**Truck-mounted demolition manipulator with flail mulcher**

**Who needs it, and why**
- An integrator equips one regional road and emergency service with it. The crews clear verges, fallen trees and damaged walls where nobody should stand.
- The operator works on foot, up to 80 m away.

**The job**
- Carry any tool up to 600 kg, 10 m out from the truck's centre line, to both sides and astern.
- Lay the tool flat on banks that slope up to 35° either way.
- Supply a flail mulcher for brush: 2,400 rpm, swath at least 0.8 m.
- Work on ground that slopes up to 3°, with the truck's engine off.
- Carry a closed, vented box for the crew and its kit behind the cab.

**What it must fit**
- An 8x8 cab-over truck. Its frame is 864 mm over the webs, with its top 1,150 mm above the ground. It is free from 760 mm behind the last axle to 5,380 mm ahead of it.
- The customer's tools: two 40 mm pins, 250 mm apart, in ears 222 mm apart.
- The fleet's 24 V lamps and spares.

**Limits**
- On the road: 2.55 m wide without mirrors, 4.0 m high, at most 25 t in all.
- Outdoors, -30 to 45 °C, mud and road salt.
- An emergency stop within reach from the ground on each side.

**Volume, cost and maker**
- 12 a year.
- A premium machine: uptime and repair in the customer's own workshop count for more than price, but tooling must pay for itself on small batches.
- The maker builds heavy mobile machinery. It has machining, welding, plate and tube work, moulding and painting, and regular suppliers of castings, forgings, heat treatment, hydraulics and electronics.

**Design reasoning**

**What 600 kg at the end of the arm asks for**

Reach sizes nearly everything. I design for 11.04 m from the slew axis to the middle of the tool coupler, so that the 10 m hold with slack. The shoulder stands 0.18 m behind that axis, so the tool pulls with 600 × 9.81 × 11.22 = 66 kN m. Boom, telescope and wrist, about 2.5 t with their centre about 4.6 m out, add some 113 kN m. The shoulder must therefore lift about 179 kN m. The same sum at the elbow gives about 123 kN m.

**Standing firm beside a ditch**

1. **Four folding legs.** On its tyres the truck tips about a line 1.03 m from its middle, and leans on its springs first. Sliding beams inside a 2.5 m body, with 0.6 m left overlapped, end about 3.15 m out and go only sideways. A folding leg, swung out, puts its foot 1,067 + 2,376 = 3,443 mm out with its jack shut. It also swings through 90° to find good ground, and stands upright on the road.
2. **Leg forces.** With the jack part out, a foot stands 2.53 m from the hip and the lift cylinder has a lever of 0.388 m. A foot load of 78 kN asks 78 × 2.53 / 0.388 = 509 kN, or 253 bar on a 160 mm bore. The valves relieve at 310 bar, about 95 kN on the foot.
3. **Outriggers.** Each is a welded box of 25 mm flanges and 20 mm webs. Its weakest section lies 1.3 m from the slew axis: 95 kN × 3.39 m / 1.357 million mm³ = 237 MPa, in S355.
4. **Fixing to the truck.** Two 100 × 230 × 8 tubes lie on the frame, held by 16 M16 bolts through its webs. Six M20 tie rods hold the base down, and four shear blocks take braking and slewing forces.

**An arm that reaches 11 m and still folds**

5. **Telescope.** Two fixed links of 5 m would hang far behind the truck. The arm measures 2,815 mm from elbow to tool pivot when shut, and 8,815 mm when open. Two stages of 3 m would need sections of about 4 m, and the folded tool would run into the crew box. Four stages, of 1,300, 1,300, 1,700 and 1,700 mm, avoid that.
6. **Beside the boom.** The telescope lies 409 mm to one side, so that it folds past the boom. Laid on top, its 430 mm depth over a shoulder at 3,570 mm would pass 4.0 m. The price is twist, which a 160 mm torque tube and a 219 mm stub carry.
7. **Hexagonal sections.** Each is two bent half shells, with walls of 10, 8, 8, 8 and 6 mm. The sloping faces centre each stage on shimmed acetal pads. The estimate at full reach is 250 MPa, and 295 at one pad's edge, still to be tested. S355 leaves 355 / 295 = 1.2 there, where lifting gear asks about 1.5: the shells must be S460, for 1.56, and bent on a stronger brake than ours. That clears 1.5 by only 4%, so strain gauges on the first arm must confirm the 295. The welds gain no fatigue strength from S460, so their life must be worked out too.
8. **Linked cylinders.** The elbow turns through 154°. A cylinder pinned straight to the arm loses its lever near the ends of such a swing, so each joint gets a cylinder that pushes on the common pin of two links.
   - Shoulder, boom level: 611 kN × 0.33 m = 202 kN m at 240 bar, against 179.
   - Elbow, from straight to square: at least 369 kN × 0.366 m = 135 kN m, against 123.

**Turning and aiming**

9. **Slew.** A ball ring with a 1,016 mm race has 18 M20 bolts on each side. The worst inner bolt sees 4 × 180 / (18 × 0.944) = 42 kN. The drive gives 4,500 × 144 / 23 = 28 kN m; a 3° slope asks 180 × sin 3° = 9.4. A swivel feeds the legs, so the turret turns without end.
10. **Wrist.** The pitch cylinder lies inside the last stage, out of the way of brush. A second cylinder tilts the tool by 40° either way. A self-locking worm drive turns it, limited to 240° by the tool's hoses.

**Power with the truck's engine off**

11. A 61 kW diesel on the turret drives a load-sensing pump: 140 L/min at 240 bar is 56 kW. After losses, full flow and full pressure cannot be had together.
12. Holding valves lock every cylinder, and a spring-applied brake locks the slew.

**The mulcher**

13. Eight discs, 116 mm apart, carry sixteen swinging flails. Each edge reaches 6 + 0.5 + 52 = 58.5 mm from its disc's middle, just over half the spacing, so neighbouring flails overlap; only a 13 mm strip at each disc, between its two flails, is not swept. The swath is about 930 mm.
14. A 35 cm³ motor takes 84 L/min at 2,400 rpm and drives by belt, which keeps the motor above the hood and out of the dirt.

**Making twelve a year**

- Plates, shells, covers and tanks: laser cut, bent where needed, welded in jigs. This needs no moulds or patterns. Structure is S355, the telescope's shells S460, covers S235. A stronger steel elsewhere would save mass, but its welds are no better in fatigue.
- The root's bend is 2,080 mm long, the most our brake takes in 10 mm plate of S355; beyond it, two flat tongues on each half carry the shut stage's pads. The S460 shells go to a bending shop, whose brake could fold the root's full length and spare the tongues.
- Rails, bearers, shins and jacks: sawn tube.
- Hubs and bosses: turned, then welded into cut holes.
- Main pins: 42CrMo4, turned, hardened and ground, in bronze bushes; the swing pins in hardened steel ones.
- Slewing ring seats: faced after welding.
- Bought: truck, cylinders, valves, engine, pump, slewing ring, drives, drag chains, controllers and radio.

**Hoses and leads**

- Hoses run along the boom's back and end at bulkhead unions, so one length can be changed alone.
- Two drag chains carry them along the telescope.
- Each leg cylinder has two hoses and a sensor lead.

**Assembly and service**

1. Weld and paint each frame; press in its bushes.
2. Bolt subframe and crew box to the truck, then tie down the base with swivel, ring and leg valves.
3. Pin on the legs. Each jack goes in, and comes out for service, at the foot's end.
4. Lower the turret on the ring and bolt it; fit the slew drive.
5. Pin on the boom, with the shoulder's links and cylinder.
6. Fit valves, batteries, tank, engine and housing.
7. Pin on the root, with the elbow's links and cylinder, slide in the stages with their pads, then add wrist and mulcher.
8. Lay the hoses, fill, bleed and test.

**Check against the brief**

- **600 kg at 10 m:** met at the shoulder with the boom level, 202 kN m against 179. Not shown at the elbow: 135 against 123 is under a tenth more, on estimated weights, so these and the pins' friction have to be worked out; stresses to be tested. With boom and arm in line 25° down, which still reaches 10 m, the shoulder lifts 166 kN m against 162; that leaves little for friction, so a larger boom cylinder must be worked out, and the lift is to be tested. Fully extended, with the boom at its lowest, lift and load are both about 157 kN m, so the arm must be drawn in first.
- **Both sides and astern:** met. The turret turns without end; about feet 3.44 m out, tool and arm tip with 5.9 kN × 7.6 m + 24.5 kN × 0.98 m = 69 kN m, against 16.8 t × 9.81 × 3.44 = 567 from the rest. Astern, the rear feet stand at least 1.52 m behind the slew axis: 5.9 kN × 9.52 m + 24.5 kN × 2.9 m = 127 kN m, against at least 16.8 t × 9.81 × 1.52 = 251, as the rest has its centre ahead of that axis.
- **Banks of 35°:** met with the arm level: the tilt gives 40° either way across the arm, and the pitch 48° down and 72° up along it. For every such bank the arm may point from 13° up to 37° down.
- **Mulcher:** met, 2,400 rpm and about 930 mm.
- **Ground of 3°:** met for slewing, missed at the feet; levelling the truck on its legs is to be tested. Each foot hinges on one pin only, so a slope across the leg loads one edge of its sole. An edge that sinks can tip the truck, so each foot needs a second hinge, square to the first, for the relief load with the jack shut: 623 kN × 0.351 m / 2.08 m = 105 kN. That makes the foot taller; whether a folded front leg still clears the truck's fuel tank is to be checked.
- **Truck's engine off:** met by the turret's own diesel.
- **Operator 80 m away:** the radio is rated for 100 m; to be tested on site.
- **Crew box:** met, with a roof vent.
- **Truck frame and tool pins:** met. The rails run from 660 mm behind the last axle to 5,250 ahead; the coupler, 220 wide, takes 40 mm pins 250 apart.
- **24 V:** met; the control board draws 18 A of the alternator's 55. Which lamps and spares the fleet stocks must be asked of the buyer.
- **Width 2.55 m:** missed by 14 mm. The box is 2,500 wide, but its latch handles stand out 32 mm a side, 2,564 in all. Sunk handles would help: the hinges stand out only 23, which makes 2,546. A welded box this wide can vary by more than the 4 mm left, so it must also be narrower.
- **Height 4.0 m:** missed. The steelwork stays under 3.7 m, but the free hose loops at the shoulder stand at about 4.17 m when folded. They need a tie-down for the road; how far it can draw them down before they kink has to be worked out.
- **25 t:** not shown yet. The budget is 19.3 t; the sized plates add up to about 22.2 t. Whether the 2.8 t left covers crew, kit, fuel and tool has to be added up. To be weighed.
- **-30 to 45 °C, mud and salt:** to be tested.
- **Stops from the ground:** met, one on each side at 1.39 m. They sit just under the crew box's edge and face the cab, so they need a clear sign. A hidden stop costs time, so each must also be turned outward, within the box's width.
- **Uptime and repair in the customer's workshop:** open; repair times and a spares list have to be drawn up.
- **Cost and tooling:** not costed.

**Weak spots to mend before release**

- The swing pins' bushes see 95 kN × 2.83 m / 0.262 m over 90 × 80 mm = 143 MPa at the relief load. Legs swing only unloaded, but this needs a proof test. Phosphor bronze bears about 120 MPa at rest, so these must be hardened steel.
- Some hoses have little slack: beyond their clamps the lift hoses are 720 mm at the shortest, and need up to 690. Pressure can shorten a hose by 4%, here to 691 mm, and a taut one can burst: leave 750 mm free there.
- Wrist hoses pass the tank by only 12 mm as the arm folds. A clamp must hold their loops farther off, yet leave the slack that the wrist takes up as it pitches, or they may chafe or pull taut, and burst.

**Next**

None of these changes is in the model that follows yet; all three steps hold up its release.

1. Change the shells to S460 and the swing bushes to hardened steel, and work out the feet's second hinge, with the folded front legs clear of the fuel tank. Settle the sizes of the boom and elbow cylinders, and the shells' weld life.
2. Turn the stops outward, and lay the lift and wrist hoses anew, clear of turret and tank.
3. Add the sunk handles, narrow the box, and work out the tie-down for the shoulder's hose loops.

design.py (build123d, millimetres) builds the pieces and their assembly, and ends with product, the parts list, where each made piece names the folder of its shop programs. Its other words: bodies: what moves as one, the first standing still; joins: how the copies of a body hold; joints: a tree, each at 0 in the pose drawn; stops: copies that meet at the end of a range; loops: pins that close a linkage; couples: gears, screws, belts and cables; cables: drawn only; order: each copy with the way it comes from, and how far; show: about six seconds of the product at work; yearly: how many are made in a year; spec: the ratings, loads, sizes and flows of such a product; drives: what moves each axis; tools: tool points with their payload. Part 1 of 8:

FILE: design.py
"""Demolition manipulator with a flail mulcher, on an 8x8 truck."""
import math
from collections import defaultdict, namedtuple

from build123d import *


def turned(point, angle, about=(0, 0)):
    """A point of a frame that stands at `about` and is turned by `angle`."""
    c, s = math.cos(math.radians(angle)), math.sin(math.radians(angle))
    return (about[0] + point[0] * c - point[1] * s, about[1] + point[0] * s + point[1] * c)


def circle_of(radius, count, start=0, about=(0, 0)):
    return [turned((radius, 0), start + 360 * k / count, about) for k in range(count)]


def corners(dx, dy, about=(0, 0)):
    return [(about[0] + sx * dx / 2, about[1] + sy * dy / 2) for sx in (-1, 1) for sy in (-1, 1)]


# --- Sizes shared by all joints. In a link's own frame X runs along it, Y along its pins and Z up; a point (x, z) lies in that plane.
PLAY = 0.2  # on a pin's diameter, so that it passes two lugs welded in a jig
WELD_GAP = 0.4  # on the diameter of a cut hole that takes a boss
LEAD_IN, RELIEF, RELIEF_WIDE = 1, 0.3, 2.5  # a ground pin has a DIN 509 E relief under its flange
KNUCKLE_PIN, BOOM_PIN, TILT_PIN, WRIST_PIN, LEVER_PIN = 90, 70, 50, 40, 30  # the legs take the boom's size, the feet that of the wrist's tilt
FLANGE_T, FLANGE_RIM, KEEPER_OFF, FLAT_RIM = 6, 18, 11, 3  # a pin's flange; its keeper screw and its two flats stand so far outside the shank
KNUCKLE_FLANGE_T = 12  # a common pin's flats take the drag of both the rod's eye and the inner link
NIPPLE_WELL, NIPPLE_SINK, GREASE_WAY, GREASE_DEPTH, GREASE_OUTLET = 22, 10, 9, 84, 5
HEAD_T, HEAD_RIM, SEAT_L, SEAT_TIGHT = 4, 5, 8, 0.07  # a small pin is pressed into its first lug, so that it does not turn
Clip = namedtuple("Clip", "groove slot thick back lug lug_wide hole gap")  # DIN 471
CIRCLIPS = {25: Clip(23.9, 1.3, 1.2, 3, 4.4, 4, 2, 4.2), 30: Clip(28.6, 1.6, 1.5, 3.5, 5, 4.4, 2, 4.6), 40: Clip(37.5, 1.85, 1.75, 4.4, 6, 5, 2.5, 5.6),
            50: Clip(47, 2.15, 2, 5.1, 6.9, 5.4, 2.5, 6.2), 60: Clip(57, 2.15, 2, 5.8, 7.4, 5.6, 2.5, 7), 70: Clip(67, 2.65, 2.5, 6.6, 8.1, 6, 3, 7.7), 90: Clip(86.5, 3.15, 3, 8.2, 8.8, 7, 3.5, 9)}
CLIP_FLOAT, CLIP_END = 0.6, 8  # end play under a circlip, and the pin's length beyond its grip
BUSH_WALL, BUSH_LENGTH, SHORT_BUSH, LONG_BUSH, BUSH_COLLAR = 5, 50, 30, 80, 3
SWING_HUB, BOOM_HUB, TILT_HUB_D, WRIST_HUB, BOSS_D, BOSS_T = 132, 112, 88, 70, 120, 25
HUB_SHORT = 2 * BUSH_COLLAR + 1  # a hub is so much shorter than its fork is wide
M3, M4, M6, M8, M10, M12, M14, M16, M20, FINE = 3, 4, 6, 8, 10, 12, 14, 16, 20, 1.5
CLEAR = {3: 3.4, 4: 4.5, 6: 7, 8: 9, 10: 11, 12: 14, 14: 16, 16: 18, 20: 22}
PITCH = {3: 0.5, 4: 0.7, 6: 1, 8: 1.25, 10: 1.5, 12: 1.75, 14: 2, 16: 2, 20: 2.5}
HEXAGON = {4: (7, 2.8, 3.2), 6: (10, 4, 5.2), 8: (13, 5.3, 6.8), 10: (16, 6.4, 8.4), 12: (18, 7.5, 10.8), 14: (21, 8.8, 12.8), 16: (24, 10, 14.8), 20: (30, 12.5, 18)}  # across flats, head, nut
WASHER_T, JAM_NUT_H = 3, 10  # ISO 7089 M16 and M20; ISO 4035 M20
Ram = namedtuple("Ram", "bore rod tube closed stroke pin base_w eye_w eye_pin", defaults=[0])  # eye_pin: where it is larger than the base's
PORT_BLOCK, PORT_HIGH = 44, 22  # the holding valve on a cylinder's barrel
UP, DOWN, FORE, AFT, LEFT, RIGHT = (0, 0, 1), (0, 0, -1), (1, 0, 0), (-1, 0, 0), (0, 1, 0), (0, -1, 0)
ORIGIN = (0, 0)
CUT = Mode.SUBTRACT
S355, S235, PIN_STEEL, BRONZE, ACETAL = "structural steel S355", "mild steel S235", "alloy steel 42CrMo4", "phosphor bronze", "acetal (POM)"
ORANGE, BLACK, YELLOW, GREY, ZINC, RUBBER = "#f2551c paint", "#1c1d21 paint", "#e5a02e paint", "#5b6068 paint", "zinc steel", "black rubber"

# --- Carrier: truck, subframe and crew box. The origin is on the ground under the last axle, and y points to the cab.
AXLES, TRACK, TYRE_R, TYRE_W, RIM_R, TREAD_BLOCKS, TREAD_DEEP = (0, 1320, 5010, 6950), 2050, 620, 425, 290, 20, 24
FRAME_HALF, FRAME_Z, FRAME_Y, FRAME_FLANGE, FRAME_T = 432, (880, 1150), (-1190, 7700), 80, 8
CAB_HALF, CAB_BACK, CAB_FRONT, CAB_WAIST, CAB_EAVE, CAB_TOP, CAB_LEAN = 1230, 5850, 7850, 2280, 2830, 3110, 60
TAIL_LAMP_X, TAIL_LAMP_Z = 935, 845
RAIL_W, RAIL_H, RAIL_T, RAIL_Y, CROSS_TUBES = 100, 230, 8, (-660, 5250), (-600, 900, 2500)
FRAME_SHIM_T = 2  # fitted to the truck's frame
RAIL_HALF = FRAME_HALF + FRAME_SHIM_T
RAIL_X, RAIL_TOP = RAIL_HALF - RAIL_W / 2, FRAME_Z[1] + RAIL_H
SHEAR_PLATES, SHEAR_T, SHEAR_BOLTS = (-400, 2150, 4250), 10, [(-50, 1090), (50, 1090)]
FRAME_TIES, FRAME_TIE_W, FRAME_TIE_BOLT = (370, 1650), 45, (0, 1090)
TIE_BLOCK_Z, TIE_BLOCK, WEAR_PLATE_L = 1165, (100, 70, 200), 1440
SHEAR_BLOCK, SHEAR_BLOCK_T, SHEAR_BLOCKS = (40, 80), 25, corners(2 * RAIL_X, 1560)  # they stand in the base's floor and take the braking and slewing forces
BOX_HALF, BOX_Y, BOX_FLOOR, BOX_EAVE, BOX_RIDGE, BOX_T, BOX_FLOOR_T = 1250, (3720, 5250), 1440, 3385, (570, 3580), 2, 4
BOX_BEARERS, BOX_BEARER_W, BOX_BOLT_X, BOX_TRIM = (3900, 5070), 100, (-1000, 1000), 70
BOX_WINDOW, BOX_DOOR = (4510, 4990, 2700, 3270), (4420, 5160, 1520, 2510)
BOX_BAND, BOX_SEAMS, BOX_SEAM_W, BOX_STRIP_T = 40, [3935 + 145 * k for k in range(4)], 16, 1.5
BOX_BANDS = (BOX_FLOOR + BOX_FLOOR_T, BOX_EAVE - BOX_BAND - 6)
BOX_HINGE, BOX_DOOR_SWING, BOX_LATCH_AT, BOX_DOOR_TRIM = (-8, 13), 179.1, -45, 35  # the hinge's axis and the latch's spindle, from the door's edges
SPINDLE_SQUARE, INSIDE_HUB, BOX_VENT_AT, BOX_VENT_D = 8, 30, (0, 4900), 120
STATION_X, STATION_Z, STATION_SIZE, STATION_SCREWS = 1120, 1388, (68, 68, 53), [(-44, -22), (44, -22)]  # emergency stops within reach from the ground

# --- Base frame, about the slew axis
SLEW_Y = 900
BASE_FLOOR, BASE_FLOOR_T, BASE_TOP, BASE_TOP_T = 1390, 25, 1650, 25
BASE_LOW, BASE_HIGH = BASE_FLOOR + BASE_FLOOR_T, BASE_TOP - BASE_TOP_T  # the room between the two plates
DRUM_R, DRUM_T, SWIVEL_PORTS = 430, 20, (80, 115, 150)
WALL_HALF, WALL_PORT, WALL_PORT_PITCH, WALL_PORT_Z = 190, (130, 54), 106, 1530
BASE_WINDOW, BASE_WINDOWS = (300, 190), [(0, -660), (0, 660)]  # they lighten both plates, and a hand reaches the hoses
OUTRIGGER_ANGLE, OUTRIGGER_R, PLATE_R = 55, 1860, 1000  # from the cross axis; the swing pin; where the centre plates end
OUTRIGGERS = [OUTRIGGER_ANGLE - 180, -OUTRIGGER_ANGLE, 180 - OUTRIGGER_ANGLE, OUTRIGGER_ANGLE]
WEB_T, NOSE_TOP, RAMP = 12, 1727, (1330, 1490)
STRAP_W, RAMP_W, NOSE_W, STRAP_T, OUTRIGGER_HALF, OUTRIGGER_T = 250, 210, 170, 25, 56, 20  # the box takes 325 kN m at its root, with 95 kN on the foot
SWING_FORK, WEB_VENTS, WEB_VENT = (1385, 1734), [(1540, 1566), (1540, 1604)], (85, 16)
SWING_ANCHOR, SWING_RAM_Z, SWING_LUG_T = (1110, 180), 1500, 12
TIE_OFF, TIE_LENGTH, TIE_SLEEVE = 116, 560, (70, 16)  # a rod stands so far beside its rail's middle
INNER_TIES = [(hand * (RAIL_X - TIE_OFF), 780) for hand in (-1, 1)]  # they share the weight of the cab when the front legs lift
TIE_RODS = corners(2 * (RAIL_X + TIE_OFF), 840) + INNER_TIES
RING_BOLTS, INNER_BOLT_R, OUTER_BOLT_R = 18, 472, 548
RING_MODULE, RING_TEETH, PINION_TEETH, RACE_R, RING_R, RING_H, RING_RISE = 6, 144, 23, 508, 580, 70, 10
SEAT_T, SEAT_LIP, BASE_SEAT, DECK_SEAT = 15, 5, (442, RACE_R - 0.9, 525), (RACE_R, RING_R + 0.1, 598)  # radii of bore, pilot lip and rim; faced after welding
RING_Z = BASE_TOP + SEAT_T
SWIVEL_D, SWIVEL_H, SWIVEL_BOLTS, SPINDLE_D, SPINDLE_FLATS, SPINDLE_H = 170, 280, circle_of(105, 4, 60), 120, 100, 470
TORQUE_ARM = [(-130, -20), (-130, 20)]
TAIL_HALF, TAIL_T, TAIL_END, TAIL_BOX, TAIL_KNEE, TAIL_TOP, LID_TOP = 250, 8, 1840, 1480, 1540, 1775, 1840  # the valve box at the rear
TAIL_ROOT = 720  # its sides run in between the centre plates and are welded to both
PLATE_EDGE = turned((PLATE_R, STRAP_W / 2), OUTRIGGER_ANGLE)[1]
LID_T, LID_SCREWS = 3, [(x, TAIL_TOP - 15) for x in (-180, 180)]
REST_OUTLINE = [(1640, 1560), (1820, 1560, 10), (1900, 1820, 20), (1830, 1960), (1840, 2140, 10), (1770, 2140, 10), (1720, 1900)]
LEG_VALVES, LEG_VALVE_BOLTS = (1420, 1190), corners(160, 380)  # one bank for the rear legs, one for the front
LEG_BANK, MAIN_BANK, STAGE_BANK, WRIST_BANK, PORT_X, PORT_TOP = (8, 40), (8, 46), (2, 40), (4, 40), 25, 130  # sections and their width
BASE_MODULE_AT, MODULE_BOLTS, PLUG_OUT = 950, [(0, -85), (0, 85)], 18

# --- Legs. The bracket's frame stands on the ground under the swing pin, the thigh's at the hip, the shin's at the knee.
LEG_NAMES = ["rear left", "rear right", "front left", "front right"]
LEG_HEADINGS = [-92, -87, 90, 90]
SWING_RANGE = (-53, 37)  # from the outrigger's line toward the truck's middle
LIFT_RANGE, LIFT_DOWN = (-20, 88), -9
KNEE_SHUT, KNEE_OPEN = -180, -53
FOOT_HUNG, FOOT_SWING = 30, 55.1
HIP, LIFT_BASE, SWING_LEVER = (300, 1520), (85, 1930), (-40, 205)
BRACKET_HALF, BRACKET_T, BRACKET_BACK, BRACKET_WEB, SWING_PLATE_T = 120, 20, 30, 110, 30
BRACKET_OUTLINE = [(BRACKET_BACK, 1350), (312, 1350, 30), (390, 1520, 200), (370, 1760, 400), (290, 1900, 100), (130, 2015, 60), (0, 2015, 70), (0, 1860, 40), (BRACKET_BACK, 1780)]
THIGH_HALF, THIGH_H, THIGH_T, THIGH_R, THIGH_ENDS = 98, 240, 8, 18, (-80, 1245)
KNEE, LIFT_EYE, KNEE_PLATE_T, EAR_OUT = (1330, -90), (1500, 248), 20, BRACKET_HALF + BOSS_T
KNEE_STOP_T = 30
ROCKER_PIVOT, KNEE_RAM_BASE = (1274, -10), (700, 0)
ROCKER_LENGTH, ROCKER_EYE, KNEE_LINK, KNEE_BAR_T, KNEE_LINK_T = 180, (70, 120), 265, 10, 25
ROCKER_Y, LINK_Y = 156, 166.5  # the inner faces of rocker and link
ROCKER_SHANK, CYLINDER_SHANK = 50, 60
ROCKER_W = 2 * (LINK_Y - ROCKER_Y) + KNEE_LINK_T  # over its two plates, which hold the link and the rod's eye between them
SPACER_L = ROCKER_W - 2 * KNEE_BAR_T
SHIN_W, SHIN_H, SHIN_T, SHIN_AXIS, SHIN_ENDS = 200, 180, 8, 160, (-45, 1259)
SHIN_CAP_T, CHEEK_T, SHIN_EYE, JACK_BASE = 15, 15, (-30, 290), (75, SHIN_AXIS)
CHEEK_HALF = BRACKET_HALF  # knee and hip share their hub and pin
PACKER_T = CHEEK_HALF - SHIN_W / 2  # it sets the cheeks apart, so that the knee plates take the lift cylinder between them
JACK_W, JACK_H, JACK_ENDS, JACK_GUIDE_T, JACK_PLAY, SLIDE_T = 160, 140, (180, 1290), 15, 1, 25
# Shin and jack are EN 10219 tubes, the shin's with its inside bead scarfed. Each pad's shim is chosen at assembly from 0 to 4 to leave JACK_PLAY
JACK_PAD, JACK_KEY, LINER, JACK_SHIM_T = (90, 108, 9.5), (30, 80, 8), (SLIDE_T - WELD_GAP, 128, 15), 2
LINER_DEEP = JACK_PLAY / 2 + LINER[2] + JACK_SHIM_T
MOUTH_RIM, RETAINER_T, RETAINER_SCREWS = 18, 6, corners(SHIN_W + 14, 100)
MOUTH_DOUBLER, HEAD_SLEEVE, LUG_T = (70, 160, 8), (42, 5.5), 12
LUG_HALF = JACK_W / 2 - SHIN_T - LUG_T
FOOT_PIN, FOOT_HIGH, FOOT_L, FOOT_W, FOOT_T, FOOT_HALF = (1357, SHIN_AXIS), 100, 340, 300, 15, 80
JACK_VALVE_AT, JACK_VALVE_BOLTS, JACK_PORTS, JACK_PLUG, JACK_PORT_TOP, STUD_UNION_H = 260, [(0, -50), (0, 50)], [(20, -20), (20, 20)], (48, 0), 80, 36
COVER_HALF, COVER_T, COVER_SKIRT, COVER_TOP, COVER_BEVEL, COVER_STEP = 160, 2.5, 45, 185, 55, 5
REAR_COVER, FRONT_COVER = (-95, 920), (-930, 76)  # along the lift cylinder, from its base pin and from its eye
REAR_POSTS, FRONT_POSTS = [(90, -30), (90, 30)], [(-35, -15), (-35, 15)]
TAPPED_W, TAPPED_T, TAPPED_PITCH, EDGE_STRIP_Z, BRACKET_LEDGE = 26, 10, 68, 22, (190, 20, 12)
EDGE_SCREWS = [(0, EDGE_STRIP_Z + s * TAPPED_PITCH / 2) for s in (-1, 1)]
REAR_STRIP, FRONT_STRIP = REAR_COVER[0] + TAPPED_W / 2, FRONT_COVER[1] - TAPPED_W / 2
SWING_RAM = Ram(63, 36, 76, 590, 330, LEVER_PIN, 52, 52)
# The lift cylinder holds what the jack can push: 78 kN on a planted front foot ask 252 bar of it, and the jack's peak 301. Beyond LIFT_RELIEF it gives way, and the tyres take the rest.
LIFT_RAM, LIFT_RELIEF = Ram(160, 90, 185, 1090, 760, BOOM_PIN, 228, 80), 310
KNEE_RAM = Ram(50, 25, 60, 460, 246, LEVER_PIN, KNEE_LINK_T, KNEE_LINK_T)
JACK_RAM = Ram(63, 45, 76, 1282, 600, LEVER_PIN, 180, 46, TILT_PIN)

CLEVIS_GRIP = SWING_RAM.eye_w + 1 + 2 * SWING_LUG_T
EAR_BOSS_L = EAR_OUT - LIFT_RAM.eye_w / 2 - 1
SWING_GRIP = SWING_FORK[1] - SWING_FORK[0] + 2 * SWING_PLATE_T + BOSS_T  # the same as that of the boom's common pins

# --- Turret. Its frame stands on the ground under the slew axis, with X the way the boom points.
SLEW = -70
DECK_Z, DECK_T = RING_Z + RING_H + RING_RISE + SEAT_T, 25
DECK_TOP = DECK_Z + DECK_T
DECK_OUTLINE = [(-1080, -740, 60), (320, -740, 60), (0, 0, 610), (-560, 1090, 50), (-860, 1090, 50), (-1170, 720, 60), (-1170, -250, 60)]
PINION_AT = (0, RING_MODULE * (PINION_TEETH - RING_TEETH) / 2)  # on the right, so that the left is free for the folded arm
SOCKET_HOLE, SOCKET_HOLE_AT = 50, turned((INNER_BOLT_R, 0), 90)  # each inner ring bolt comes under it as the turret turns
DRIVE_PILOT, DRIVE_BOLTS, DRIVE_FLANGE_T, DRIVE_H, DRIVE_WAY = 200, circle_of(125, 6), 22, 510, 120
PINION_Z, PINION_W = RING_Z - 3, RING_H + 6
SHOULDER, COLUMN_LINK, BOOM_RAM_BASE = (-180, 3570), (-320, 3445), (300, 2010)
COLUMN_HALF, COLUMN_T, COLUMN_BACK, COLUMN_FRONT = 133, 15, -385, [(110, DECK_TOP), (-105, 3340)]
COLUMN_TOE, COLUMN_RIBS, RIB_H, RIB_END = 560, (COLUMN_BACK, -COLUMN_BACK - COLUMN_T), 130, 430  # toes and ribs carry the column's moment out to the ring's bolts
COLUMN_LUG, REST_LEDGE = (300, 2785), (125, 80, 25)
MAIN_VALVE_Z, MAIN_VALVE_BOLTS = 2420, corners(160, 420)
BEARERS, BEARER_ENDS, BEARER_SIZE, BEARER_WALL, BEARER_CAP_T, BEARER_BOLTS = (-830, -370, 300), (-1130, -550), 100, 12, 4, (-1080, -590)
TANK_X, TANK_Y, TANK_TOP, TANK_T, TANK_R, TANK_FOOT_T, TANK_SPLIT = (-1100, -550), (790, 1200), 3220, 3, 20, 8, 2290  # the fuel lies under the oil
TANK_Z, TANK_LEGS, TANK_LEG_L, TANK_LEG_BOLTS = DECK_TOP + BEARER_SIZE, [(-900, 850, 180), (-720, 1060, 0)], 320, [(-120, 52), (120, 52)]  # it swings over the valve box
TANK_BOLTS = [turned(p, turn, (x, y)) for x, y, turn in TANK_LEGS for p in TANK_LEG_BOLTS]
BATTERY_AT, BATTERY, BATTERY_STRAP_T, BATTERY_STOP_W = (-860, -120), (350, 175, 190), 4, 24
BATTERY_BOLTS = [(BATTERY_AT[0] + s * (BATTERY[0] / 2 + 42), BATTERY_AT[1]) for s in (-1, 1)]
CABINET_AT, CABINET, CABINET_T, CABINET_LIP = (-890, 300), (420, 420, 120), 4, 45
CONTROLLER_AT, RECEIVER_AT, BOARD_AT = (-75, -102), (-75, 102), (95, 0)  # in the cabinet
UNIT_BOLTS = [(ux + x, uy + y) for ux, uy in (CONTROLLER_AT, RECEIVER_AT) for x, y in MODULE_BOLTS]
DECK_WINDOWS = [((190, 340), [(CABINET_AT[0] + 50, CABINET_AT[1])]), ((250, 250), [BATTERY_AT])]  # under the cabinet and the batteries

# --- Power unit and its housing, in the turret's frame
HOUSE_X, HOUSE_Y, HOUSE_TOP, HOUSE_SEAM, HOUSE_CORNER = (-1130, 620), (-1150, -320), 3106, 2280, 115
FLOOR_Z, FLOOR_T, PANEL_T, BULKHEAD_T, ROOF_T = DECK_TOP + BEARER_SIZE, 12, 3, 4, 4
FLOOR_TOP, ROOF_TOP, JAMB_X = FLOOR_Z + FLOOR_T, HOUSE_TOP + ROOF_T, HOUSE_X[1] - PANEL_T - FLOOR_T
SILL_SCREWS = [(-1040 + 470 * k, 1930) for k in range(4)]
FRONT_SCREWS = [(-365, z) for z in (2240, 2390, 2730, 3070)]
DOOR_OUTLINE = [(-945, 2290, 20), (-680, 2205, 40), (30, 2205, 40), (285, 2270, 20), (305, HOUSE_TOP), (-915, HOUSE_TOP)]
DOOR_WAY, DOOR_HINGES, DOOR_LATCHES, LATCH_Z, DOOR_HANDLE = (-900, 270), (-700, 90), (-570, -120), 2090, (-370, 2330)
LOUVRES, LOUVRE_X, LOUVRE_Z, LOUVRE_PITCH, LOUVRE_H = 12, (-260, 170), 2410, 40, 16
GRILLE_Y, GRILLE_Z, GRILLE_T, GRILLE_SLOT, GRILLE_PITCH = (-970, -480), (2345, 2900), 2, 7, 14
GRILLE_SCREWS, SEAM_SCREWS, SEAM_STRIP_T = [(y, GRILLE_Z[0] - 22) for y in (-960, -670)], [(y, HOUSE_SEAM - 22) for y in (-1008, -970)], 8
RECESS_X, RECESS_LOW, CONSOLE_Y, STOP_BUTTON, ISOLATOR, BREAKER = (-1105, -975), 2020, -1090, (-1040, 2090), (-1040, 2200), (-1040, 2280)
ENGINE_AT, ENGINE_FEET, MOUNT_H, CRANK_H, BELL_X = (-80, -730), corners(440, 520), 45, 260, -480
PUMP_BOLTS, PUMP_PILOT = [(-90.5, 0), (90.5, 0)], 127  # SAE C two-bolt flange
COOLER_AT, COOLER_BOLTS = (530, -725), [(-75, -230), (-75, 230)]
SILENCER_AT, SILENCER_FEET, EXHAUST_HOLE = (470, -660), [(-85, -120), (-85, 160)], (430, -1075)
LAMP_AT, BEACON_AT, AERIAL_AT = (590, -660), (-1060, -1000), (-645, -800)
SERVICE_PORT, PORT_CORNER = (-1050, -560, 2020, 2330), 40  # hoses and cables pass the bulkhead here
OUTLET_AT, OUTLET_BORE, OUTLET_OUT, OUTLET_L = (880, TANK_SPLIT + 90), 50, 60, 160  # on the tank's rear wall; 140 L/min leave at 1.2 m/s
FILLER_AT, FILLER_BORE, FILLER_OUT, FILLER_H = (1010, TANK_SPLIT - 40), 46, 50, 80
SOCKET_D, SOCKET_H, TANK_DRAINS = 32, 16, [(1120, TANK_Z + 30), (1120, TANK_SPLIT + 24)]
FUEL_SOCKETS, LEAK_SOCKETS = [(960, TANK_Z + 50), (960, TANK_Z + 110)], [(830, TANK_SPLIT + 250 + 60 * k) for k in range(3)]  # the motors' and the pump's leak oil enters under the oil's level
DOOR_AXIS, DOOR_SWING, STAY_X, STAY_ENDS = (-6, 6), 90, 250, [(70, -700), (18, -250)]  # (y, z) from the roof's edge
STAY_CLOSED = math.dist(*STAY_ENDS) - 2
STAY = Ram(16, 12, 20, STAY_CLOSED, math.dist(STAY_ENDS[0], turned((STAY_ENDS[1][0] - DOOR_AXIS[0], STAY_ENDS[1][1] - DOOR_AXIS[1]), -DOOR_SWING, DOOR_AXIS)) - STAY_CLOSED + 0.1, 8, 10, 10)
LATCH_PIVOT = (20, 14)
FILTER_AT, BREATHER_AT, FILTER_BOLTS = (170, 90), (180, -110), [(0, -70), (0, 70)]  # on the tank's lid
HATCH_AT, HATCH_D, HATCH_T, HATCH_BOLTS, GASKET_T = (-110, 0), 200, 6, circle_of(120, 8), 2  # for cleaning the oil's room
BAFFLE_X = 30  # a second divider stands upright as a weir: the return comes down in the far corner, and must rise over it to reach the outlet
BOARD, BOARD_CORNER, BOARD_HOLES, BOARD_DRILL, STANDOFF_H = (100, 80, 1.6), 3, corners(90, 70), 3.2, 10
BOARD_PLUGS = {"supply": (41, 26), "return": (41, 15.8), "stop": (-26, 20.9), "receiver": (-41, 26), "slip ring": (41, -20.2), "controller": (-41, -10)}
CABINET_SCREWS = corners(CABINET[0] - 64, 300)
TANK_MIDDLE, TANK_SIZE = (sum(TANK_X) / 2, sum(TANK_Y) / 2), (TANK_X[1] - TANK_X[0], TANK_Y[1] - TANK_Y[0])

FILLER_D, NECK_THREAD, NECK_H, POST_X, BATTERY_PAD_T, SEAL_T, SEAL_GAP = 60, 56, 12, 135, 8, 6, 4
LEAD_HOLE, GLAND_H, CABINET_PORTS = 100, 21, [-176 + 32 * k for k in range(12)]

# --- Inner boom, about the shoulder pin, and the links of shoulder and elbow
BOOM_ANGLE, SHOULDER_RANGE = 21.5, (-50, 60)
ELBOW, ELBOW_ANGLE, ELBOW_RANGE = (2120, 0), -27.5, (-126, 28)
BOOM_LINK, ELBOW_RAM_BASE, TIP_LINK, ARM_LINK = (330, 15), (427, 127), (2150, 200), (395, 25)
SHOULDER_LINKS, ELBOW_LINKS = (510, 264), (573, 216)  # outer, inner
FORK_HALF, BOOM_T, BACK_T, LINK_T, OUTER_LINK_Y, INNER_LINK_Y, LINK_R = 153, 20, 12, 20, 192, 108, 84
NECK_HOLLOW = (930, -410, -560)
BOOM_OUTLINE = [(0, 0, 95), (*BOOM_LINK, 108), NECK_HOLLOW, (1790, -95, -220), (*ELBOW, 95), (2140, 235, 110), (660, -55, 400)]
NECK_T, BELLY_DROP = FORK_HALF - COLUMN_HALF, 16  # a doubler inside each side narrows the neck to the width of the column
NECK_HALF = FORK_HALF - NECK_T
BOOM_BACK = [(170, 160), (590, 330), (2060, 330)]
KEEL, KEEL_DEPTH, KEEL_T, KEEL_SLOPE, KEEL_L = (1120, 180), 45, 8, -3.5, 660
BELLY = [(500, 258), *[turned((x, -BELLY_DROP), KEEL_SLOPE, KEEL) for x in (-400, -BOOM_T)]]
NECK_RISE = (BOOM_BACK[1][1] - BACK_T - turned((-BOOM_T, 0), KEEL_SLOPE, KEEL)[1]) / math.cos(math.radians(KEEL_SLOPE))
FORK_HUB, LINK_HUB, INNER_HUB = 2 * FORK_HALF - HUB_SHORT, 2 * OUTER_LINK_Y - HUB_SHORT, 2 * COLUMN_HALF - HUB_SHORT
KEEPER_ANGLE = 50
BULKHEADS, BULKHEAD_PLATE_T, HOSE_WAYS = (620, 1960), 8, [(-110, 55), (-66, 55), (-22, 55), (22, 55), (66, 55), (110, 55), (-88, 95), (0, 95)]
UNION, UNION_ENDS, UNION_NUT = 24, (-26, 32), (32, 9)  # ISO 8434-1 bulkhead unions 16S; each length of hose ends at one
BOOM_SENSOR_AT = 1250
ROD_EYE_W = 206  # wide, so that the common pin is loaded close to the links
BOOM_RAM = Ram(180, 100, 206, 1160, 615, BOOM_PIN, 2 * COLUMN_HALF - 2, ROD_EYE_W, KNUCKLE_PIN)
ELBOW_RAM = Ram(140, 80, 162, 1213, 966, BOOM_PIN, 2 * NECK_HALF - 2, ROD_EYE_W, KNUCKLE_PIN)  # the outer links pull on the common pin with 1.75 times its force
SLEEVE_FROM = BOOM_RAM.eye_w / 2 + HUB_SHORT / 2

# --- Telescopic arm. The arm's frame is at the elbow pin; each section's frame is on the telescope's axis, at its mouth.
TELESCOPE_Y, TELESCOPE_Z, ROOT_MOUTH = 409, 150, 1870
ROOT_W, ROOT_H, FACET, SHELL_T, SHELL_R = 308, 430, 30, (10, 8, 8, 8, 6), (23, 18, 18, 18, 14)
SECTION_LENGTHS, STAGE_STEPS, STAGE_OUT = (2230, 2360, 2480, 2600, 2720), (140, 140, 140, 240), (1210, 1080, 0, 110)  # shut, their tails are nearly flush
ROOT_FOLD = 2080  # the longest bend in 10 mm plate on a brake of 100 tonnes
PAD_T, PAD_SHIM_T, PAD_PLAY = 8, 1.5, 0.5  # each shim is chosen at assembly from 0.5 to 2.5, to suit the welded sections
PAD_WIDTHS = (138, 124, 102, 82, 68)  # the flats of the facets
# Each mouth pad lies on its shim in the window of a steel frame, which a screw plug draws against the shell. The first mouth's pad, turned, also fits the second
PAD_LENGTHS, PAD_FRONT, PAD_FRAME_NOSE, PAD_FRAME_BAR, PAD_RAIL, PAD_FRAME_T = (110, 124, 110, 110), -38, 10, 30, 7, 6
PAD_PLUG, PAD_PLUG_X, PAD_PLUG_HEAD, PAD_PLUG_WAY, PAD_PLUG_L = M20, -22, 25, 28, 14  # DIN 908
TAIL_PAD_L, TAIL_PAD_AT, DIAPHRAGM_T, GREASE_HOLE_AT = 210, 110, 10, -1100
PAD_KEY, PAD_KEYS_X = (30, 46, 6), (-50, 50)  # two keys hold each tail pad
SIDE_PAD_D, SIDE_PAD_SCREWS, HOLDER_T = 30, [(0, -30), (0, 30)], 4
COLLAR_W, COLLAR_T, COLLAR_TOPS, HOOK_LUG_T, BRIDGE_X, BRIDGE_T = 120, 20, (335, 335, 465, 465, 455), 12, -112, 25
ROOT_COLLAR_T, GUSSET, GUSSET_T, GUSSETS_Y = 15, (220, 100), 10, (7, 117)
BRIDGE_BOLT_X = BRIDGE_X + BRIDGE_T / 2  # on the last three stages, a bolt draws the bridge against the near cheek for welding
STAGE_RAMS = [(66, 275), (-66, 275), (-48, 410), (48, 410)]  # (y, z) of each stage's cylinder
Stage = namedtuple("Stage", "bore tube barrel stroke port")
LOWER_STAGE, UPPER_STAGE = Stage(80, 94, 1890, 1300, -300), Stage(70, 84, 1970, 1700, -110)  # the inner stages carry more, and keep more overlap
STAGES = [LOWER_STAGE, LOWER_STAGE, UPPER_STAGE, UPPER_STAGE]
STAGE_ROD, STAGE_NECK, STAGE_PISTON, GLAND_NUT_H = 45, 60, 60, 11
BALL_WASHER_H, ROD_FLOAT = 12, 3  # each rod end lies between two ball washers, and floats so far each way in its bridge
# Each barrel's tail is carried: the lower two by a shoe on a rail of the root, the upper two by a skid on the bridge before and, when shut, on a rest.
CYLINDER_RAIL, CYLINDER_RAIL_T, SHOE_DROP, SKID_W, SKID_DROP = (-1965, -340), 10, 12, 40, 7
SKID_Z = STAGE_RAMS[2][1] - UPPER_STAGE.tube / 2 - SKID_DROP
SKID_PAD, SKID_PAD_SCREWS = (100, 25, 8), [(0, -38), (0, 38)]  # width, height and height of its feet
SKID_PAD_Z = SKID_Z - 2 * PAD_PLAY - SKID_PAD[1]
SKID_REST_X, SKID_REST, SKID_REST_T, SKID_REST_SCREWS = -1560, (80, 150), 20, [(-22, 0), (22, 0)]
ELBOW_TOP, ELBOW_BROW, ELBOW_NOSE, ELBOW_CHIN = (326, 317), (455, 293), (577, 113), (490, -20)
WING_TIP, WING_T, DOUBLER_T, TORQUE_TUBE_AT, TORQUE_TUBE, TORQUE_STUB = (780, 50), 8, 20, (325, 186), (160, 20), (219, 20)
DOUBLER_OUTLINE = [(200, 45, 20), (560, 45), (680, -70, 20), (860, 30, 20), (670, 315, 20), (440, 315, 20), (200, 285, 20)]
ELBOW_DOUBLER = [(0, 0, 88), (255, -78), TORQUE_TUBE_AT, ELBOW_TOP, (235, 262), (85, 145)]  # it bridges the plate's notch, clear of link hub and inner link
REST_AT, REST_T, REST_STUB_D, REST_STUB_L = (1650, 185), 10, 60, 75
SHOE_X, SHOE_NOTCH = -150, (TAIL_HALF + 10, 413)  # the folded arm's tail straddles the boom rest
BAND_X, BAND_Z, BAND_OUT, BAND_FOOT = (885, 1130), (62, 160), 52, 42
BAND_SCREWS = [(x, z) for x in (BAND_X[0] - 26, BAND_X[1] + 26) for z in ((sum(BAND_Z) - TAPPED_PITCH) / 2, (sum(BAND_Z) + TAPPED_PITCH) / 2)]
TRAY_X, TRAY_Z, TRAY_HALF, TRAY_T, TRAY_HANGERS = (450, 2050), (-175, -125), 110, 4, (520, 1730)
TRAY_LAMP_AT, TRAY_SENSORS = 650, (800, 1940)
TROUGH_Y, TROUGH_L, TROUGH_T, GUIDE_TOP, BULKHEAD_RISE = (180, 326), 1850, 3, 350, 110
# Two drag chains take the hoses along the far side: from the root's gutter to a carrier on stage 2, and from there to the trough on stage 4
# A shelf parts each chain into two rooms of 100 x 30. The hoses are compact 2SC: the two DN16 lie outside, at R181 (least 170), the DN12 inside, at R149 (least 130).
DRAG_W, DRAG_H, DRAG_R, DRAG_LAYER, DRAG_END_L, DRAG_LOW = 122, 78, 165, 16, 60, -283
GUTTER_H, DUCT_INSET, CARRIER_PLATES, CARRIER_PLATE_T = 86, 5, (-112, -18), 10
DRAG_Y, DRAG_RUNS = sum(TROUGH_Y) / 2, [DRAG_LOW + rise for rise in (0, 2 * DRAG_R, 2 * DRAG_R + GUTTER_H, 4 * DRAG_R + GUTTER_H)]
GUTTER_Z, DUCT_Z, CARRIER_Z, TROUGH_Z = (z - DRAG_H / 2 - TROUGH_T for z in DRAG_RUNS)
GUTTER_X, GUTTER_BRACKETS, DUCT_X, CARRIER_X = (-1330, 150), (-1150, -250), (-1400, CARRIER_PLATES[1] + CARRIER_PLATE_T), (-1980, CARRIER_PLATES[1] + CARRIER_PLATE_T)
DRAG_WAYS, TRAY_WAYS = (34, 2, -32, 32, 0, -32), (-72, -46, -20, 20, 46, 72)
VALVE_Y = 234  # folded for the road, the solenoids of both valves pass the tank by 42
STAGE_VALVE_AT, STAGE_VALVE_BOLTS, PIPE_WAY = (VALVE_Y, 335), corners(160, 116), (160, 215)

# --- Wrist. The jib's points lie in the last stage's frame, the others in the pitch bracket's.
PITCH_PIVOT, IDLER_PIVOT, TRUNNION, PITCH_EAR = (285, -135), (200, -175), (-125, 0), (293, 156)
PITCH_ANGLE, PITCH_RANGE, TILT_RANGE, TOOL_TURN = 17, (-65, 55), (-40, 40), -15
TURN_RANGE = (-105, 135)  # the worm drive is endless; with a tool's hoses coupled, the controller holds it to 120 either side of straight
IDLER_LENGTH, BOW_LENGTH, WRIST_LINK_R = 234, 260, 36
JIB_HALF, JIB_T, HEAD_CHEEK_T, TOOLING_HOLE = 80, 15, 20, 6.5
BOW_R, PITCH_EYE_HALF, PITCH_KEEPERS = 45, 61, (-20, -100)
JIB_OUTLINE = [(-164, -225), (135, -195, 100), (*PITCH_PIVOT, 50), (44, -47, -42), (-8, 65), (-164, 65)]
JIB_BELLY, HEAD_BOLTS = [(-150, -205), (140, -275)], [(-62, 25), (-135, -170), (-40, -170)]
HEAD_CHEEK_OUTLINE = [(-185, -250, 15), (0, -250, 40), (0, 90, 30), (-20, 130), (-20, 455, 30), (-120, 455, 6), (-135, 200, 150), (-200, 95, 20)]
PITCH_BORE, PITCH_ROD, PITCH_TUBE, PITCH_CLOSED, PITCH_STROKE, PITCH_FACE, PITCH_PISTON, TRUNNION_HALF, TRUNNION_DEEP = 80, 45, 94, 170, 375, 115, 26, 73, 24
CRADLE_HALF, CRADLE_WEBS, CRADLE_WEB_T = 96, (130, 343, 400), 20  # the two front webs rise into the tilt cylinder's horn
IDLER_Y = CRADLE_HALF + SPACER_L
TILT_HUB = (CRADLE_WEBS[0], CRADLE_WEBS[2] + CRADLE_WEB_T)
TILT_Z, YOKE_TOP, YOKE_T, ROTATOR_X = -290, -350, 20, 285
YOKE_PLATE_T, YOKE_TOE = 25, 180  # each lug runs out as a rib to the tilt levers
YOKE_Z = YOKE_TOP - YOKE_PLATE_T
TILT_X, TILT_ANCHOR, TILT_LEVER = (CRADLE_WEBS[1] + TILT_HUB[1]) / 2, (215, 200), (175, -318)  # the tilt cylinder stands on the far side
TILT_RAM = Ram(80, 36, 94, 400, 236, LEVER_PIN, 36, 36)
ROTATOR_H, ROTATOR_BOLTS, OUTPUT_BOLTS, WORM_AT, WORM_RATIO = 90, circle_of(118, 6, 30), circle_of(78, 8, 22.5), (160, -44), 50
ROTATOR_BORE = 180  # the housing's open centre, where an anvil backs the wheel while its dowels are pressed in; the yoke plate shuts it
OUTPUT_PILOT, OUTPUT_DOWELS, DOWEL, DOWEL_SLOT = 80, circle_of(78, 2), (16, 40), 20  # the pilot centres the coupler; the dowels, in radial slots, turn it
COUPLER_Z, COUPLER_HALF, COUPLER_PINS = YOKE_Z - ROTATOR_H - YOKE_T, 95, [(-125, -575), (125, -575)]
WRIST_VALVE_AT, WRIST_VALVE_BOLTS, TROUGH_PLATE_X, TROUGH_PLATE_T = (VALVE_Y, 225), corners(160, 220), -40, 15

# --- Flail mulcher, about the middle of its rotor, with X along it
ROTOR_AT = (185, 0, -1060)  # in the coupler's frame
ADAPTER_TOP, ADAPTER_T, ADAPTER_X, ADAPTER_HALF = 390, 8, (-665, 375), 170
ADAPTER_LEGS, ADAPTER_PLATE_T, SADDLE_X, SADDLE_BOLTS = (-270, 280), 10, (-320, 340), [(x, y) for x in (-300, 10, 320) for y in (-85, 85)]
HOOD_HALF, HOOD_T, HOOD_SECTION, HOOD_END_T = 510, 6, [(260, -20), (260, 70), (130, 210)], 15
HOOD_TOP = HOOD_SECTION[2][1]
SHAFT_SLOT = 28
END_OUTLINE = [(SHAFT_SLOT, -195), (200, -195, 60), (310, -70, 30), (310, 40, 30), (140, HOOD_TOP + 12, 20)]
ROTOR_TUBE, ROTOR_HALF, STUB_FLANGE_T, ROTOR_SHAFT, JOURNAL_TIGHT, STUB_LENGTHS = (140, 10), 480, 20, 40, 0.012, (150, 80)  # journals 40 k5
DISCS, DISC_PITCH, DISC_TWIST, DISC_T, BLADE_BOLT_R = 8, 116, 67.5, 12, 98
BLADE_W, BLADE_T, BLADE_HEEL, BLADE_HOLE, BLADE_EDGE, BLADE_BEND, BEVEL_FROM, BEVEL_ANGLE = 50, 6, 70, 45, 60, 60, 18, 30
FLAIL_BUSH, FLAIL_EYE, FLAIL_LUG_T, STUB_SPIGOT, WEIGHT_AT = (20, 12.2, 7), 22, 8, 15, 455
BEARING_BOLTS, BEARING_FLANGE_T = corners(102, 102), 16  # UCF208
MOTOR_Z, TAKE_UP, MOTOR_PILOT, MOTOR_BOLTS, MOTOR_SHAFT = 303, (-33, 10), 101.6, [(-73, 0), (73, 0)], 40  # SAE B two-bolt flange
PULLEY_D, PULLEY_W, PULLEY_X, BELTS, BELT_PITCH = 117.5, 65, 582, 4, 15  # SPA grooves
KEY_W, KEY_H, KEY_L, KEY_SEAT = 12, 8, 50, 5  # DIN 6885
TAPER_D, TAPER_L, TAPER_ANGLE, TAPER_SLIT, TAPER_SEAM = 70, 31.8, 4, 1.5, 0.5  # taper bush 2012, flush with the pulley's outer face
GRUB_D, GRUB_L, GRUB_SOCKET, GRUB_CIRCLE = 11.1, 22.2, 5.6, 66.7  # 7/16 BSW x 7/8, tightened to 31 N m
GRUB_SCREWS, JACKING_HOLE = circle_of(GRUB_CIRCLE / 2, 2, 50), turned((GRUB_CIRCLE / 2, 0), -40)  # each lies half in the bush and half in the pulley
GUARD_HALF, GUARD_DEEP, GUARD_Z, GUARD_T, GUARD_SCREWS = 100, 140, (-85, 377), 3, corners(260, 190, (0, 45))
FLAP_Z, FLAP_T, STRIP_T, FLAP_SCREWS = (-85, 58), 8, 5, [(x, 25) for x in (-465, -155, 155, 465)]
CHAINS, CHAIN_SPACING, CHAIN_ROD, CHAIN_WIRE, CHAIN_PITCH, CHAIN_W, CHAIN_LINKS = 28, 35.7, (335, -25), 7, 28, 26, 5  # the chains are too short to reach the flails
CHAIN_LUGS, CHAIN_LUG_T = [250 * k for k in range(-2, 3)], 8
CHAIN_ROOF = [(CHAIN_ROD[0] + 30, CHAIN_ROD[1] - 35), (CHAIN_ROD[0] + 30, 20), (HOOD_SECTION[0][0], 20)]
TOOL_HOSES = [(45, -70), (60, 0), (75, 70)]

KEY_AT = ROTOR_HALF + STUB_FLANGE_T - PULLEY_X - PULLEY_W / 2
HORN_ANGLE = 20

# --- Hoses and cables, by outside diameter
SUCTION_HOSE, EXHAUST, COOLANT_HOSE, MAIN_HOSE, TOOL_HOSE, BOOM_HOSE, LEG_HOSE, PIPE = 60, 42, 40, 28, 25, 22, 13, 10
WRIST_HOSE = 17  # DN10, for pitch and tilt; the rotator's 56 L/min and the lift cylinders' 34 take the DN12 boom hose
ARM_PIPE, STAGE_PIPE, FERRULE, FERRULE_L = 20, 15, 30, 50
BATTERY_LEAD, HARNESS, LEAD = 13, 9, 6
ARM_LINES = (BOOM_HOSE, TOOL_HOSE, TOOL_HOSE, BOOM_HOSE, BOOM_HOSE, HARNESS)
CLAMP_STEP, CLAMP_LOW, BRACKET_CLAMP, SHIN_CLAMP = 13, 15, (293, 1690), (175, 125)  # a clamp's ways lie a step to each side of its middle

CLAMP_HIGH, CLAMP_WAYS = CLAMP_LOW + 2 * CLAMP_STEP, corners(2 * CLAMP_STEP, 2 * CLAMP_STEP, (0, CLAMP_LOW + CLAMP_STEP))
LIFT_CLAMP, LIFT_WAYS = (1570, 1655), {-1: (CLAMP_STEP, CLAMP_HIGH, 30), 1: (-CLAMP_STEP, CLAMP_HIGH, 56), 0: (0, 62, 75)}  # it keeps the lift hoses under the turret's tail swing
PLUG_Z = CABINET_T + STANDOFF_H + BOARD[2] + 5  # where a lead meets the pin of a plug on the board
BLUE = "#2c5fc4 rubber"


# --- Plane geometry and the features that the pieces share


def heading(a, b):
    return math.degrees(math.atan2(b[1] - a[1], b[0] - a[0]))


def knuckle(a, first, b, second):
    """Where two links from a and b meet, left of the line from a to b."""
    span = math.dist(a, b)
    return turned((first, 0), heading(a, b) + math.degrees(math.acos((first**2 + span**2 - second**2) / (2 * first * span))), a)


def both_sides(points):
    """A half outline, and its mirror image in the second axis."""
    return [*points, *[(-p[0], *p[1:]) for p in reversed(points) if p[0]]]


def keeper(point, pin, angle=0):
    return turned((pin / 2 + KEEPER_OFF, 0), angle, point)


def flange_thickness(pin):
    return KNUCKLE_FLANGE_T if pin == KNUCKLE_PIN else FLANGE_T


def outline(points, mode=Mode.ADD):
    """A polygon in the open sketch; a third number rounds that corner."""
    ends, edges = [], []
    for before, corner, after in zip([points[-1], *points], points, [*points[1:], points[0]]):
        at_corner, radius = Vector(corner[:2]), corner[2] if len(corner) > 2 else 0
        back, on = (Vector(before[:2]) - at_corner).normalized(), (Vector(after[:2]) - at_corner).normalized()
        half = math.acos(max(-1, back.dot(on))) / 2
        ends.append((at_corner + back * (radius / math.tan(half)), at_corner + on * (radius / math.tan(half))))
        if radius:
            edges.append(Edge.make_three_point_arc(ends[-1][0], at_corner + (back + on).normalized() * (radius / math.sin(half) - radius), ends[-1][1]))
    close_outline(ends, edges, mode)


def lobes(circles, mode=Mode.ADD):
    """The outline that a string takes, counter-clockwise round circles (x, y, radius) and corners (x, y); a negative radius is a hollow."""
    circles = [(*c, 0)[:3] for c in circles]
    normals = [heading(a, b) - math.degrees(math.acos((a[2] - b[2]) / math.dist(a[:2], b[:2]))) for a, b in zip(circles, [*circles[1:], circles[0]])]
    ends, edges = [], []
    for circle, first, second in zip(circles, [normals[-1], *normals], normals):
        sweep_angle = (second - first) % 360 - (360 if circle[2] < 0 else 0)
        arc = [Vector(turned((circle[2], 0), first + sweep_angle * k / 2, circle)) for k in range(3)]
        ends.append((arc[0], arc[2]))
        if circle[2]:
            edges.append(Edge.make_three_point_arc(*arc))
    close_outline(ends, edges, mode)


def close_outline(ends, arcs, mode):
    lines = [Edge.make_line(a[1], b[0]) for a, b in zip(ends, [*ends[1:], ends[0]]) if (a[1] - b[0]).length > 1e-6]
    face = Face(Wire([*arcs, *lines]))
    add(face if face.normal_at().Z > 0 else -face, mode=mode)


def folded(points, thickness, radius):
    """The section of a bent sheet: its metal lies left of the line through the points, and each bend has that inside radius."""
    ways = [heading(a, b) for a, b in zip(points, points[1:])]
    right, left = [points[0]], [turned((0, thickness), ways[0], points[0])]
    for point, first, second in zip(points[1:], ways, ways[1:]):
        bend = (second - first + 180) % 360 - 180
        right.append((*point, radius + thickness * (bend > 0)))
        left.append((*turned((0, thickness / math.cos(math.radians(bend / 2))), first + bend / 2, point), radius + thickness * (bend < 0)))
    outline([*right, points[-1], turned((0, thickness), ways[-1], points[-1]), *reversed(left)])


def panel(x0, x1, y0, y1, radius=0, mode=Mode.ADD):
    outline([(x0, y0, radius), (x1, y0, radius), (x1, y1, radius), (x0, y1, radius)], mode)


def holes(diameter, *points):
    with Locations(*[tuple(p[:2]) for p in points]):
        Circle(diameter / 2, mode=CUT)


def block(x0, x1, y0, y1, z0, z1, radius=0, along=None, mode=Mode.ADD):
    """A box between those planes in the open part; a radius rounds its four longest edges, or those along an axis."""
    box = Solid.make_box(abs(x1 - x0), abs(y1 - y0), abs(z1 - z0), Plane((min(x0, x1), min(y0, y1), min(z0, z1))))
    add(box.fillet(radius, box.edges().filter_by(along or max(zip(box.bounding_box().size, (Axis.X, Axis.Y, Axis.Z)), key=lambda side: side[0])[1])) if radius else box, mode=mode)


def boss(diameter, start, way, length, mode=Mode.ADD):
    add(Solid.make_cylinder(diameter / 2, length, Plane(start, z_dir=way)), mode=mode)


def drum(diameter, start, way, length, dish):
    """A vessel with dished ends."""
    r, axis = diameter / 2, Plane(start, z_dir=way)
    add([Solid.make_cone(0.4 * r, r, dish, axis), Solid.make_cylinder(r, length - 2 * dish, axis.offset(dish)), Solid.make_cone(r, 0.4 * r, dish, axis.offset(length - dish))])


def drilled(diameter, way, depth, *points):
    add([Solid.make_cylinder(diameter / 2, depth, Plane(p, z_dir=way)) for p in points], mode=CUT)


def spun(profile, mode=Mode.ADD):
    """Revolves a half section (radius, z) about Z in the open part."""
    with BuildSketch(Plane.XZ) as half:
        outline(profile)
    revolve(half.sketch, Axis.Z, mode=mode)


def ring(outside, bore, length):
    """A turned sleeve from z = 0 up, with a lead-in at each edge."""
    a, b, c = bore / 2, outside / 2, LEAD_IN
    spun([(a + c, 0), (b - c, 0), (b, c), (b, length - c), (b - c, length), (a + c, length), (a, length - c), (a, c)])


def hollow_section(wide, high, wall, start, end):
    """A length of rectangular tube along X."""
    with BuildSketch(Plane.YZ.offset(start)) as section:
        RectangleRounded(wide, high, 2 * wall)
        RectangleRounded(wide - 2 * wall, high - 2 * wall, wall, mode=CUT)
    extrude(section.sketch, amount=end - start)


def hub(outside, pin, length, bush_length=BUSH_LENGTH):
    """A tube with a seat for a flanged bush in each end, and a grease room between them."""
    with BuildPart() as piece:
        seat, deep, b, c = pin / 2 + BUSH_WALL, bush_length + 1, outside / 2, LEAD_IN
        end = [(seat - 2, deep), (seat, deep), (seat, c), (seat + c, 0), (b - c, 0), (b, c)]
        spun([*end, *[(r, length - z) for r, z in reversed(end)]])
    return piece.part


def bush(pin, collar, length=BUSH_LENGTH):
    """A flanged bronze bush, 0.08 tight in its seat; the collar lies on z = 0."""
    a, b, c = pin / 2, pin / 2 + BUSH_WALL + 0.04, LEAD_IN
    with BuildPart() as piece:
        spun([(a + c, -length), (b - c, -length), (b, 2 * c - length), (b, 0), (collar / 2, 0), (collar / 2, BUSH_COLLAR), (a + c, BUSH_COLLAR), (a, BUSH_COLLAR - c), (a, c - length)])
    return piece.part


def pivot_pin(size, grip, flange=False, clip=False, greased=0, outlet=GREASE_DEPTH, flats=False):
    """The head bears on z = 0, and a flange takes a keeper screw. greased: how many ends have a sunk nipple, a way along the axis and an outlet.
    One feeds the room between a hub's two bushes; where the bushes sit apart, each has its own."""
    r, seat, length = (size - PLAY) / 2, (size + SEAT_TIGHT) / 2, grip + (CLIP_END if clip else 2)
    head, high = (size / 2 + FLANGE_RIM, flange_thickness(size)) if flange else (size / 2 + HEAD_RIM, HEAD_T)
    neck = [(r, -RELIEF_WIDE), (r - RELIEF, 4 * RELIEF - RELIEF_WIDE), (r - RELIEF, 0)] if flange else [(r, -SEAT_L - LEAD_IN), (seat, -SEAT_L), (seat, 0)]
    with BuildPart() as piece:
        spun([(0, -length), (r - LEAD_IN, -length), (r, 2 * LEAD_IN - length), *neck, (head, 0), (head, high - LEAD_IN), (head - LEAD_IN, high), (0, high)])
        if clip:  # DIN 471 groove
            floor, wide = CIRCLIPS[size][:2]
            top = -grip - CLIP_FLOAT
            spun([(floor / 2, top - wide), (size, top - wide), (size, top), (floor / 2, top)], CUT)
        if flange:
            drilled(CLEAR[M8], UP, high, (*keeper(ORIGIN, size), 0))
        for hand in (-1, 1) * flats:
            block(-head, head, hand * (size / 2 + FLAT_RIM), hand * size, 0, high, mode=CUT)
        for face, hole, way in ((high, -outlet, -1), (-length, outlet - grip, 1))[:greased]:  # M10x1 for a DIN 71412 nipple
            drilled(NIPPLE_WELL, (0, 0, way), NIPPLE_SINK, (0, 0, face))
            drilled(M10, (0, 0, way), NIPPLE_SINK + 8, (0, 0, face))
            end = hole + way * GREASE_OUTLET
            spun([(0, end + way * 0.3 * GREASE_WAY), (GREASE_WAY / 2, end), (GREASE_WAY / 2, face), (0, face)], CUT)
            drilled(GREASE_OUTLET, LEFT, size, (0, 0, hole))
    return piece.part


def main_pin(size, half):
    """A pin of boom or leg, with flats for its lock ring and a groove for its circlip."""
    return pivot_pin(size, 2 * half, flange=True, clip=True, greased=1, flats=True)


def circlip(size):
    clip = CIRCLIPS[size]
    inner, side = clip.groove / 2, clip.gap / 2 + clip.lug_wide / 2
    with BuildPart() as piece:
        with BuildSketch():
            with Locations((0, 0.2 * clip.back)):
                Circle(inner + 0.8 * clip.back)
            with Locations((-side, -0.6 * inner), (side, -0.6 * inner)):
                Rectangle(clip.lug_wide, inner + clip.lug, align=(Align.CENTER, Align.MAX))
            Circle(inner + clip.lug, mode=Mode.INTERSECT)
            Circle(inner, mode=CUT)
            Rectangle(clip.gap, inner + 2 * clip.lug, align=(Align.CENTER, Align.MAX), mode=CUT)
            down = math.sqrt((inner + clip.lug - clip.hole) ** 2 - side**2)
            holes(clip.hole, (-side, -down), (side, -down))
        extrude(amount=clip.thick)
    return piece.part


def hexagon(across, z0, z1, mode=Mode.ADD):
    with BuildSketch(Plane.XY.offset(z0)) as section:
        RegularPolygon(across / 2, 6, major_radius=False)
    extrude(section.sketch, amount=z1 - z0, mode=mode)


def hex_bolt(size, length):
    with BuildPart() as piece:
        hexagon(HEXAGON[size][0], 0, HEXAGON[size][1])
        boss(size, (0, 0, 0), DOWN, length)
    return piece.part


def button_screw(length):
    with BuildPart() as piece:
        spun([(0, -length), (4, -length), (4, 0), (7, 0), (7, 0.7), (6.2, 2), (2.8, 4.4), (0, 4.4)])
        hexagon(5, 1.8, 4.4, CUT)
    return piece.part


def round_tube(outside, wall, start, end):
    with BuildPart() as piece:
        with BuildSketch(Plane.YZ.offset(start)):
            Circle(outside / 2)
            Circle(outside / 2 - wall, mode=CUT)
        extrude(amount=end - start)
    return piece.part


def hex_nut(size, across, high):
    with BuildPart() as piece:
        hexagon(across, 0, high)
        drilled(size, UP, high, (0, 0, 0))
    return piece.part


def lock_nut(size):
    across, _, high = HEXAGON[size]
    with BuildPart() as piece:
        hexagon(across, 0, high)
        spun([(0, high), (0.47 * across, high), (0.4 * across, high + 0.3 * size), (0, high + 0.3 * size)])
        drilled(size, UP, 2 * high, (0, 0, 0))
    return piece.part


def washer(outside, bore):
    with BuildPart() as piece:
        with BuildSketch():
            Circle(outside / 2)
            holes(bore, ORIGIN)
        extrude(amount=WASHER_T)
    return piece.part


def rod_eye(ram):
    return ram.eye_pin / 2 + 25 if ram.eye_pin else 0.9 * ram.pin + 2


def ram_lengths(ram):
    """Along a cylinder from its base pin: the eye's radius, the floor of the bore, the piston's length, the gland's face."""
    eye = 0.9 * ram.pin + 2
    floor, piston = eye + 10 + round(ram.bore / 7), round(ram.bore / 3)
    return eye, floor, piston, min(ram.closed - rod_eye(ram) - 16, floor + piston + ram.stroke + 2 * ram.bore)


def ram_barrel(ram):
    """Adds a cylinder's barrel along +X: base eye at the origin, honed bore, gland, and the holding valve and port on top."""
    eye, floor, piston, face = ram_lengths(ram)
    boss(2 * eye, (0, -ram.base_w / 2, 0), LEFT, ram.base_w)
    block(0, eye + 12, -min(ram.base_w, ram.rod) / 2 + 1, min(ram.base_w, ram.rod) / 2 - 1, -0.7 * eye, 0.7 * eye)
    boss(ram.tube, (eye + 10, 0, 0), FORE, face - eye - 10)
    block(floor + 20, floor + 20 + 1.5 * PORT_BLOCK, -PORT_BLOCK / 2, PORT_BLOCK / 2, 0, ram.tube / 2 + PORT_HIGH)
    boss(24, (floor + piston + ram.stroke - 12, 0, 0), UP, ram.tube / 2 + 16)
    boss(10, (floor + 40, 0, ram.tube / 2 + 8), FORE, piston + ram.stroke - 52)
    drilled(ram.bore, FORE, piston + ram.stroke, (floor, 0, 0))
    drilled(ram.rod + 0.1, FORE, face - floor, (floor, 0, 0))
    drilled(ram.pin, LEFT, ram.base_w, (0, -ram.base_w / 2, 0))


def ram_rod(ram):
    """Adds a cylinder's rod and piston along -X from the eye at the origin."""
    eye, (_, floor, piston, _) = rod_eye(ram), ram_lengths(ram)
    boss(2 * eye, (0, -ram.eye_w / 2, 0), LEFT, ram.eye_w)
    boss(min(ram.rod, ram.eye_w) - 2, (0, 0, 0), AFT, eye + 12)
    boss(ram.rod, (floor - ram.closed, 0, 0), FORE, ram.closed - floor - eye - 10)
    boss(ram.bore - 0.1, (floor - ram.closed, 0, 0), FORE, piston)
    if ram.pin == BOOM_PIN:  # the eye's own grease nipple
        drilled(NIPPLE_WELL, AFT, NIPPLE_SINK + 2, (eye, 0, 0))
        boss(7, (eye - 2, 0, 0), AFT, NIPPLE_SINK)
    drilled(ram.eye_pin or ram.pin, LEFT, ram.eye_w, (0, -ram.eye_w / 2, 0))


# --- Pieces that many joints share. Bolts and rods from M16 up are of class 10.9, the others 8.8.


def make_boom_bush():
    return bush(BOOM_PIN, 100)


def make_knuckle_bush():
    return bush(KNUCKLE_PIN, 118, LONG_BUSH)


def make_tilt_bush():
    return bush(TILT_PIN, 78)


def make_wrist_bush():
    return bush(WRIST_PIN, 64, SHORT_BUSH)


def make_pin_boss():
    with BuildPart() as piece:
        ring(BOSS_D, BOOM_PIN, BOSS_T)
        drilled(M8, UP, BOSS_T, (*keeper(ORIGIN, BOOM_PIN), 0))
    return piece.part
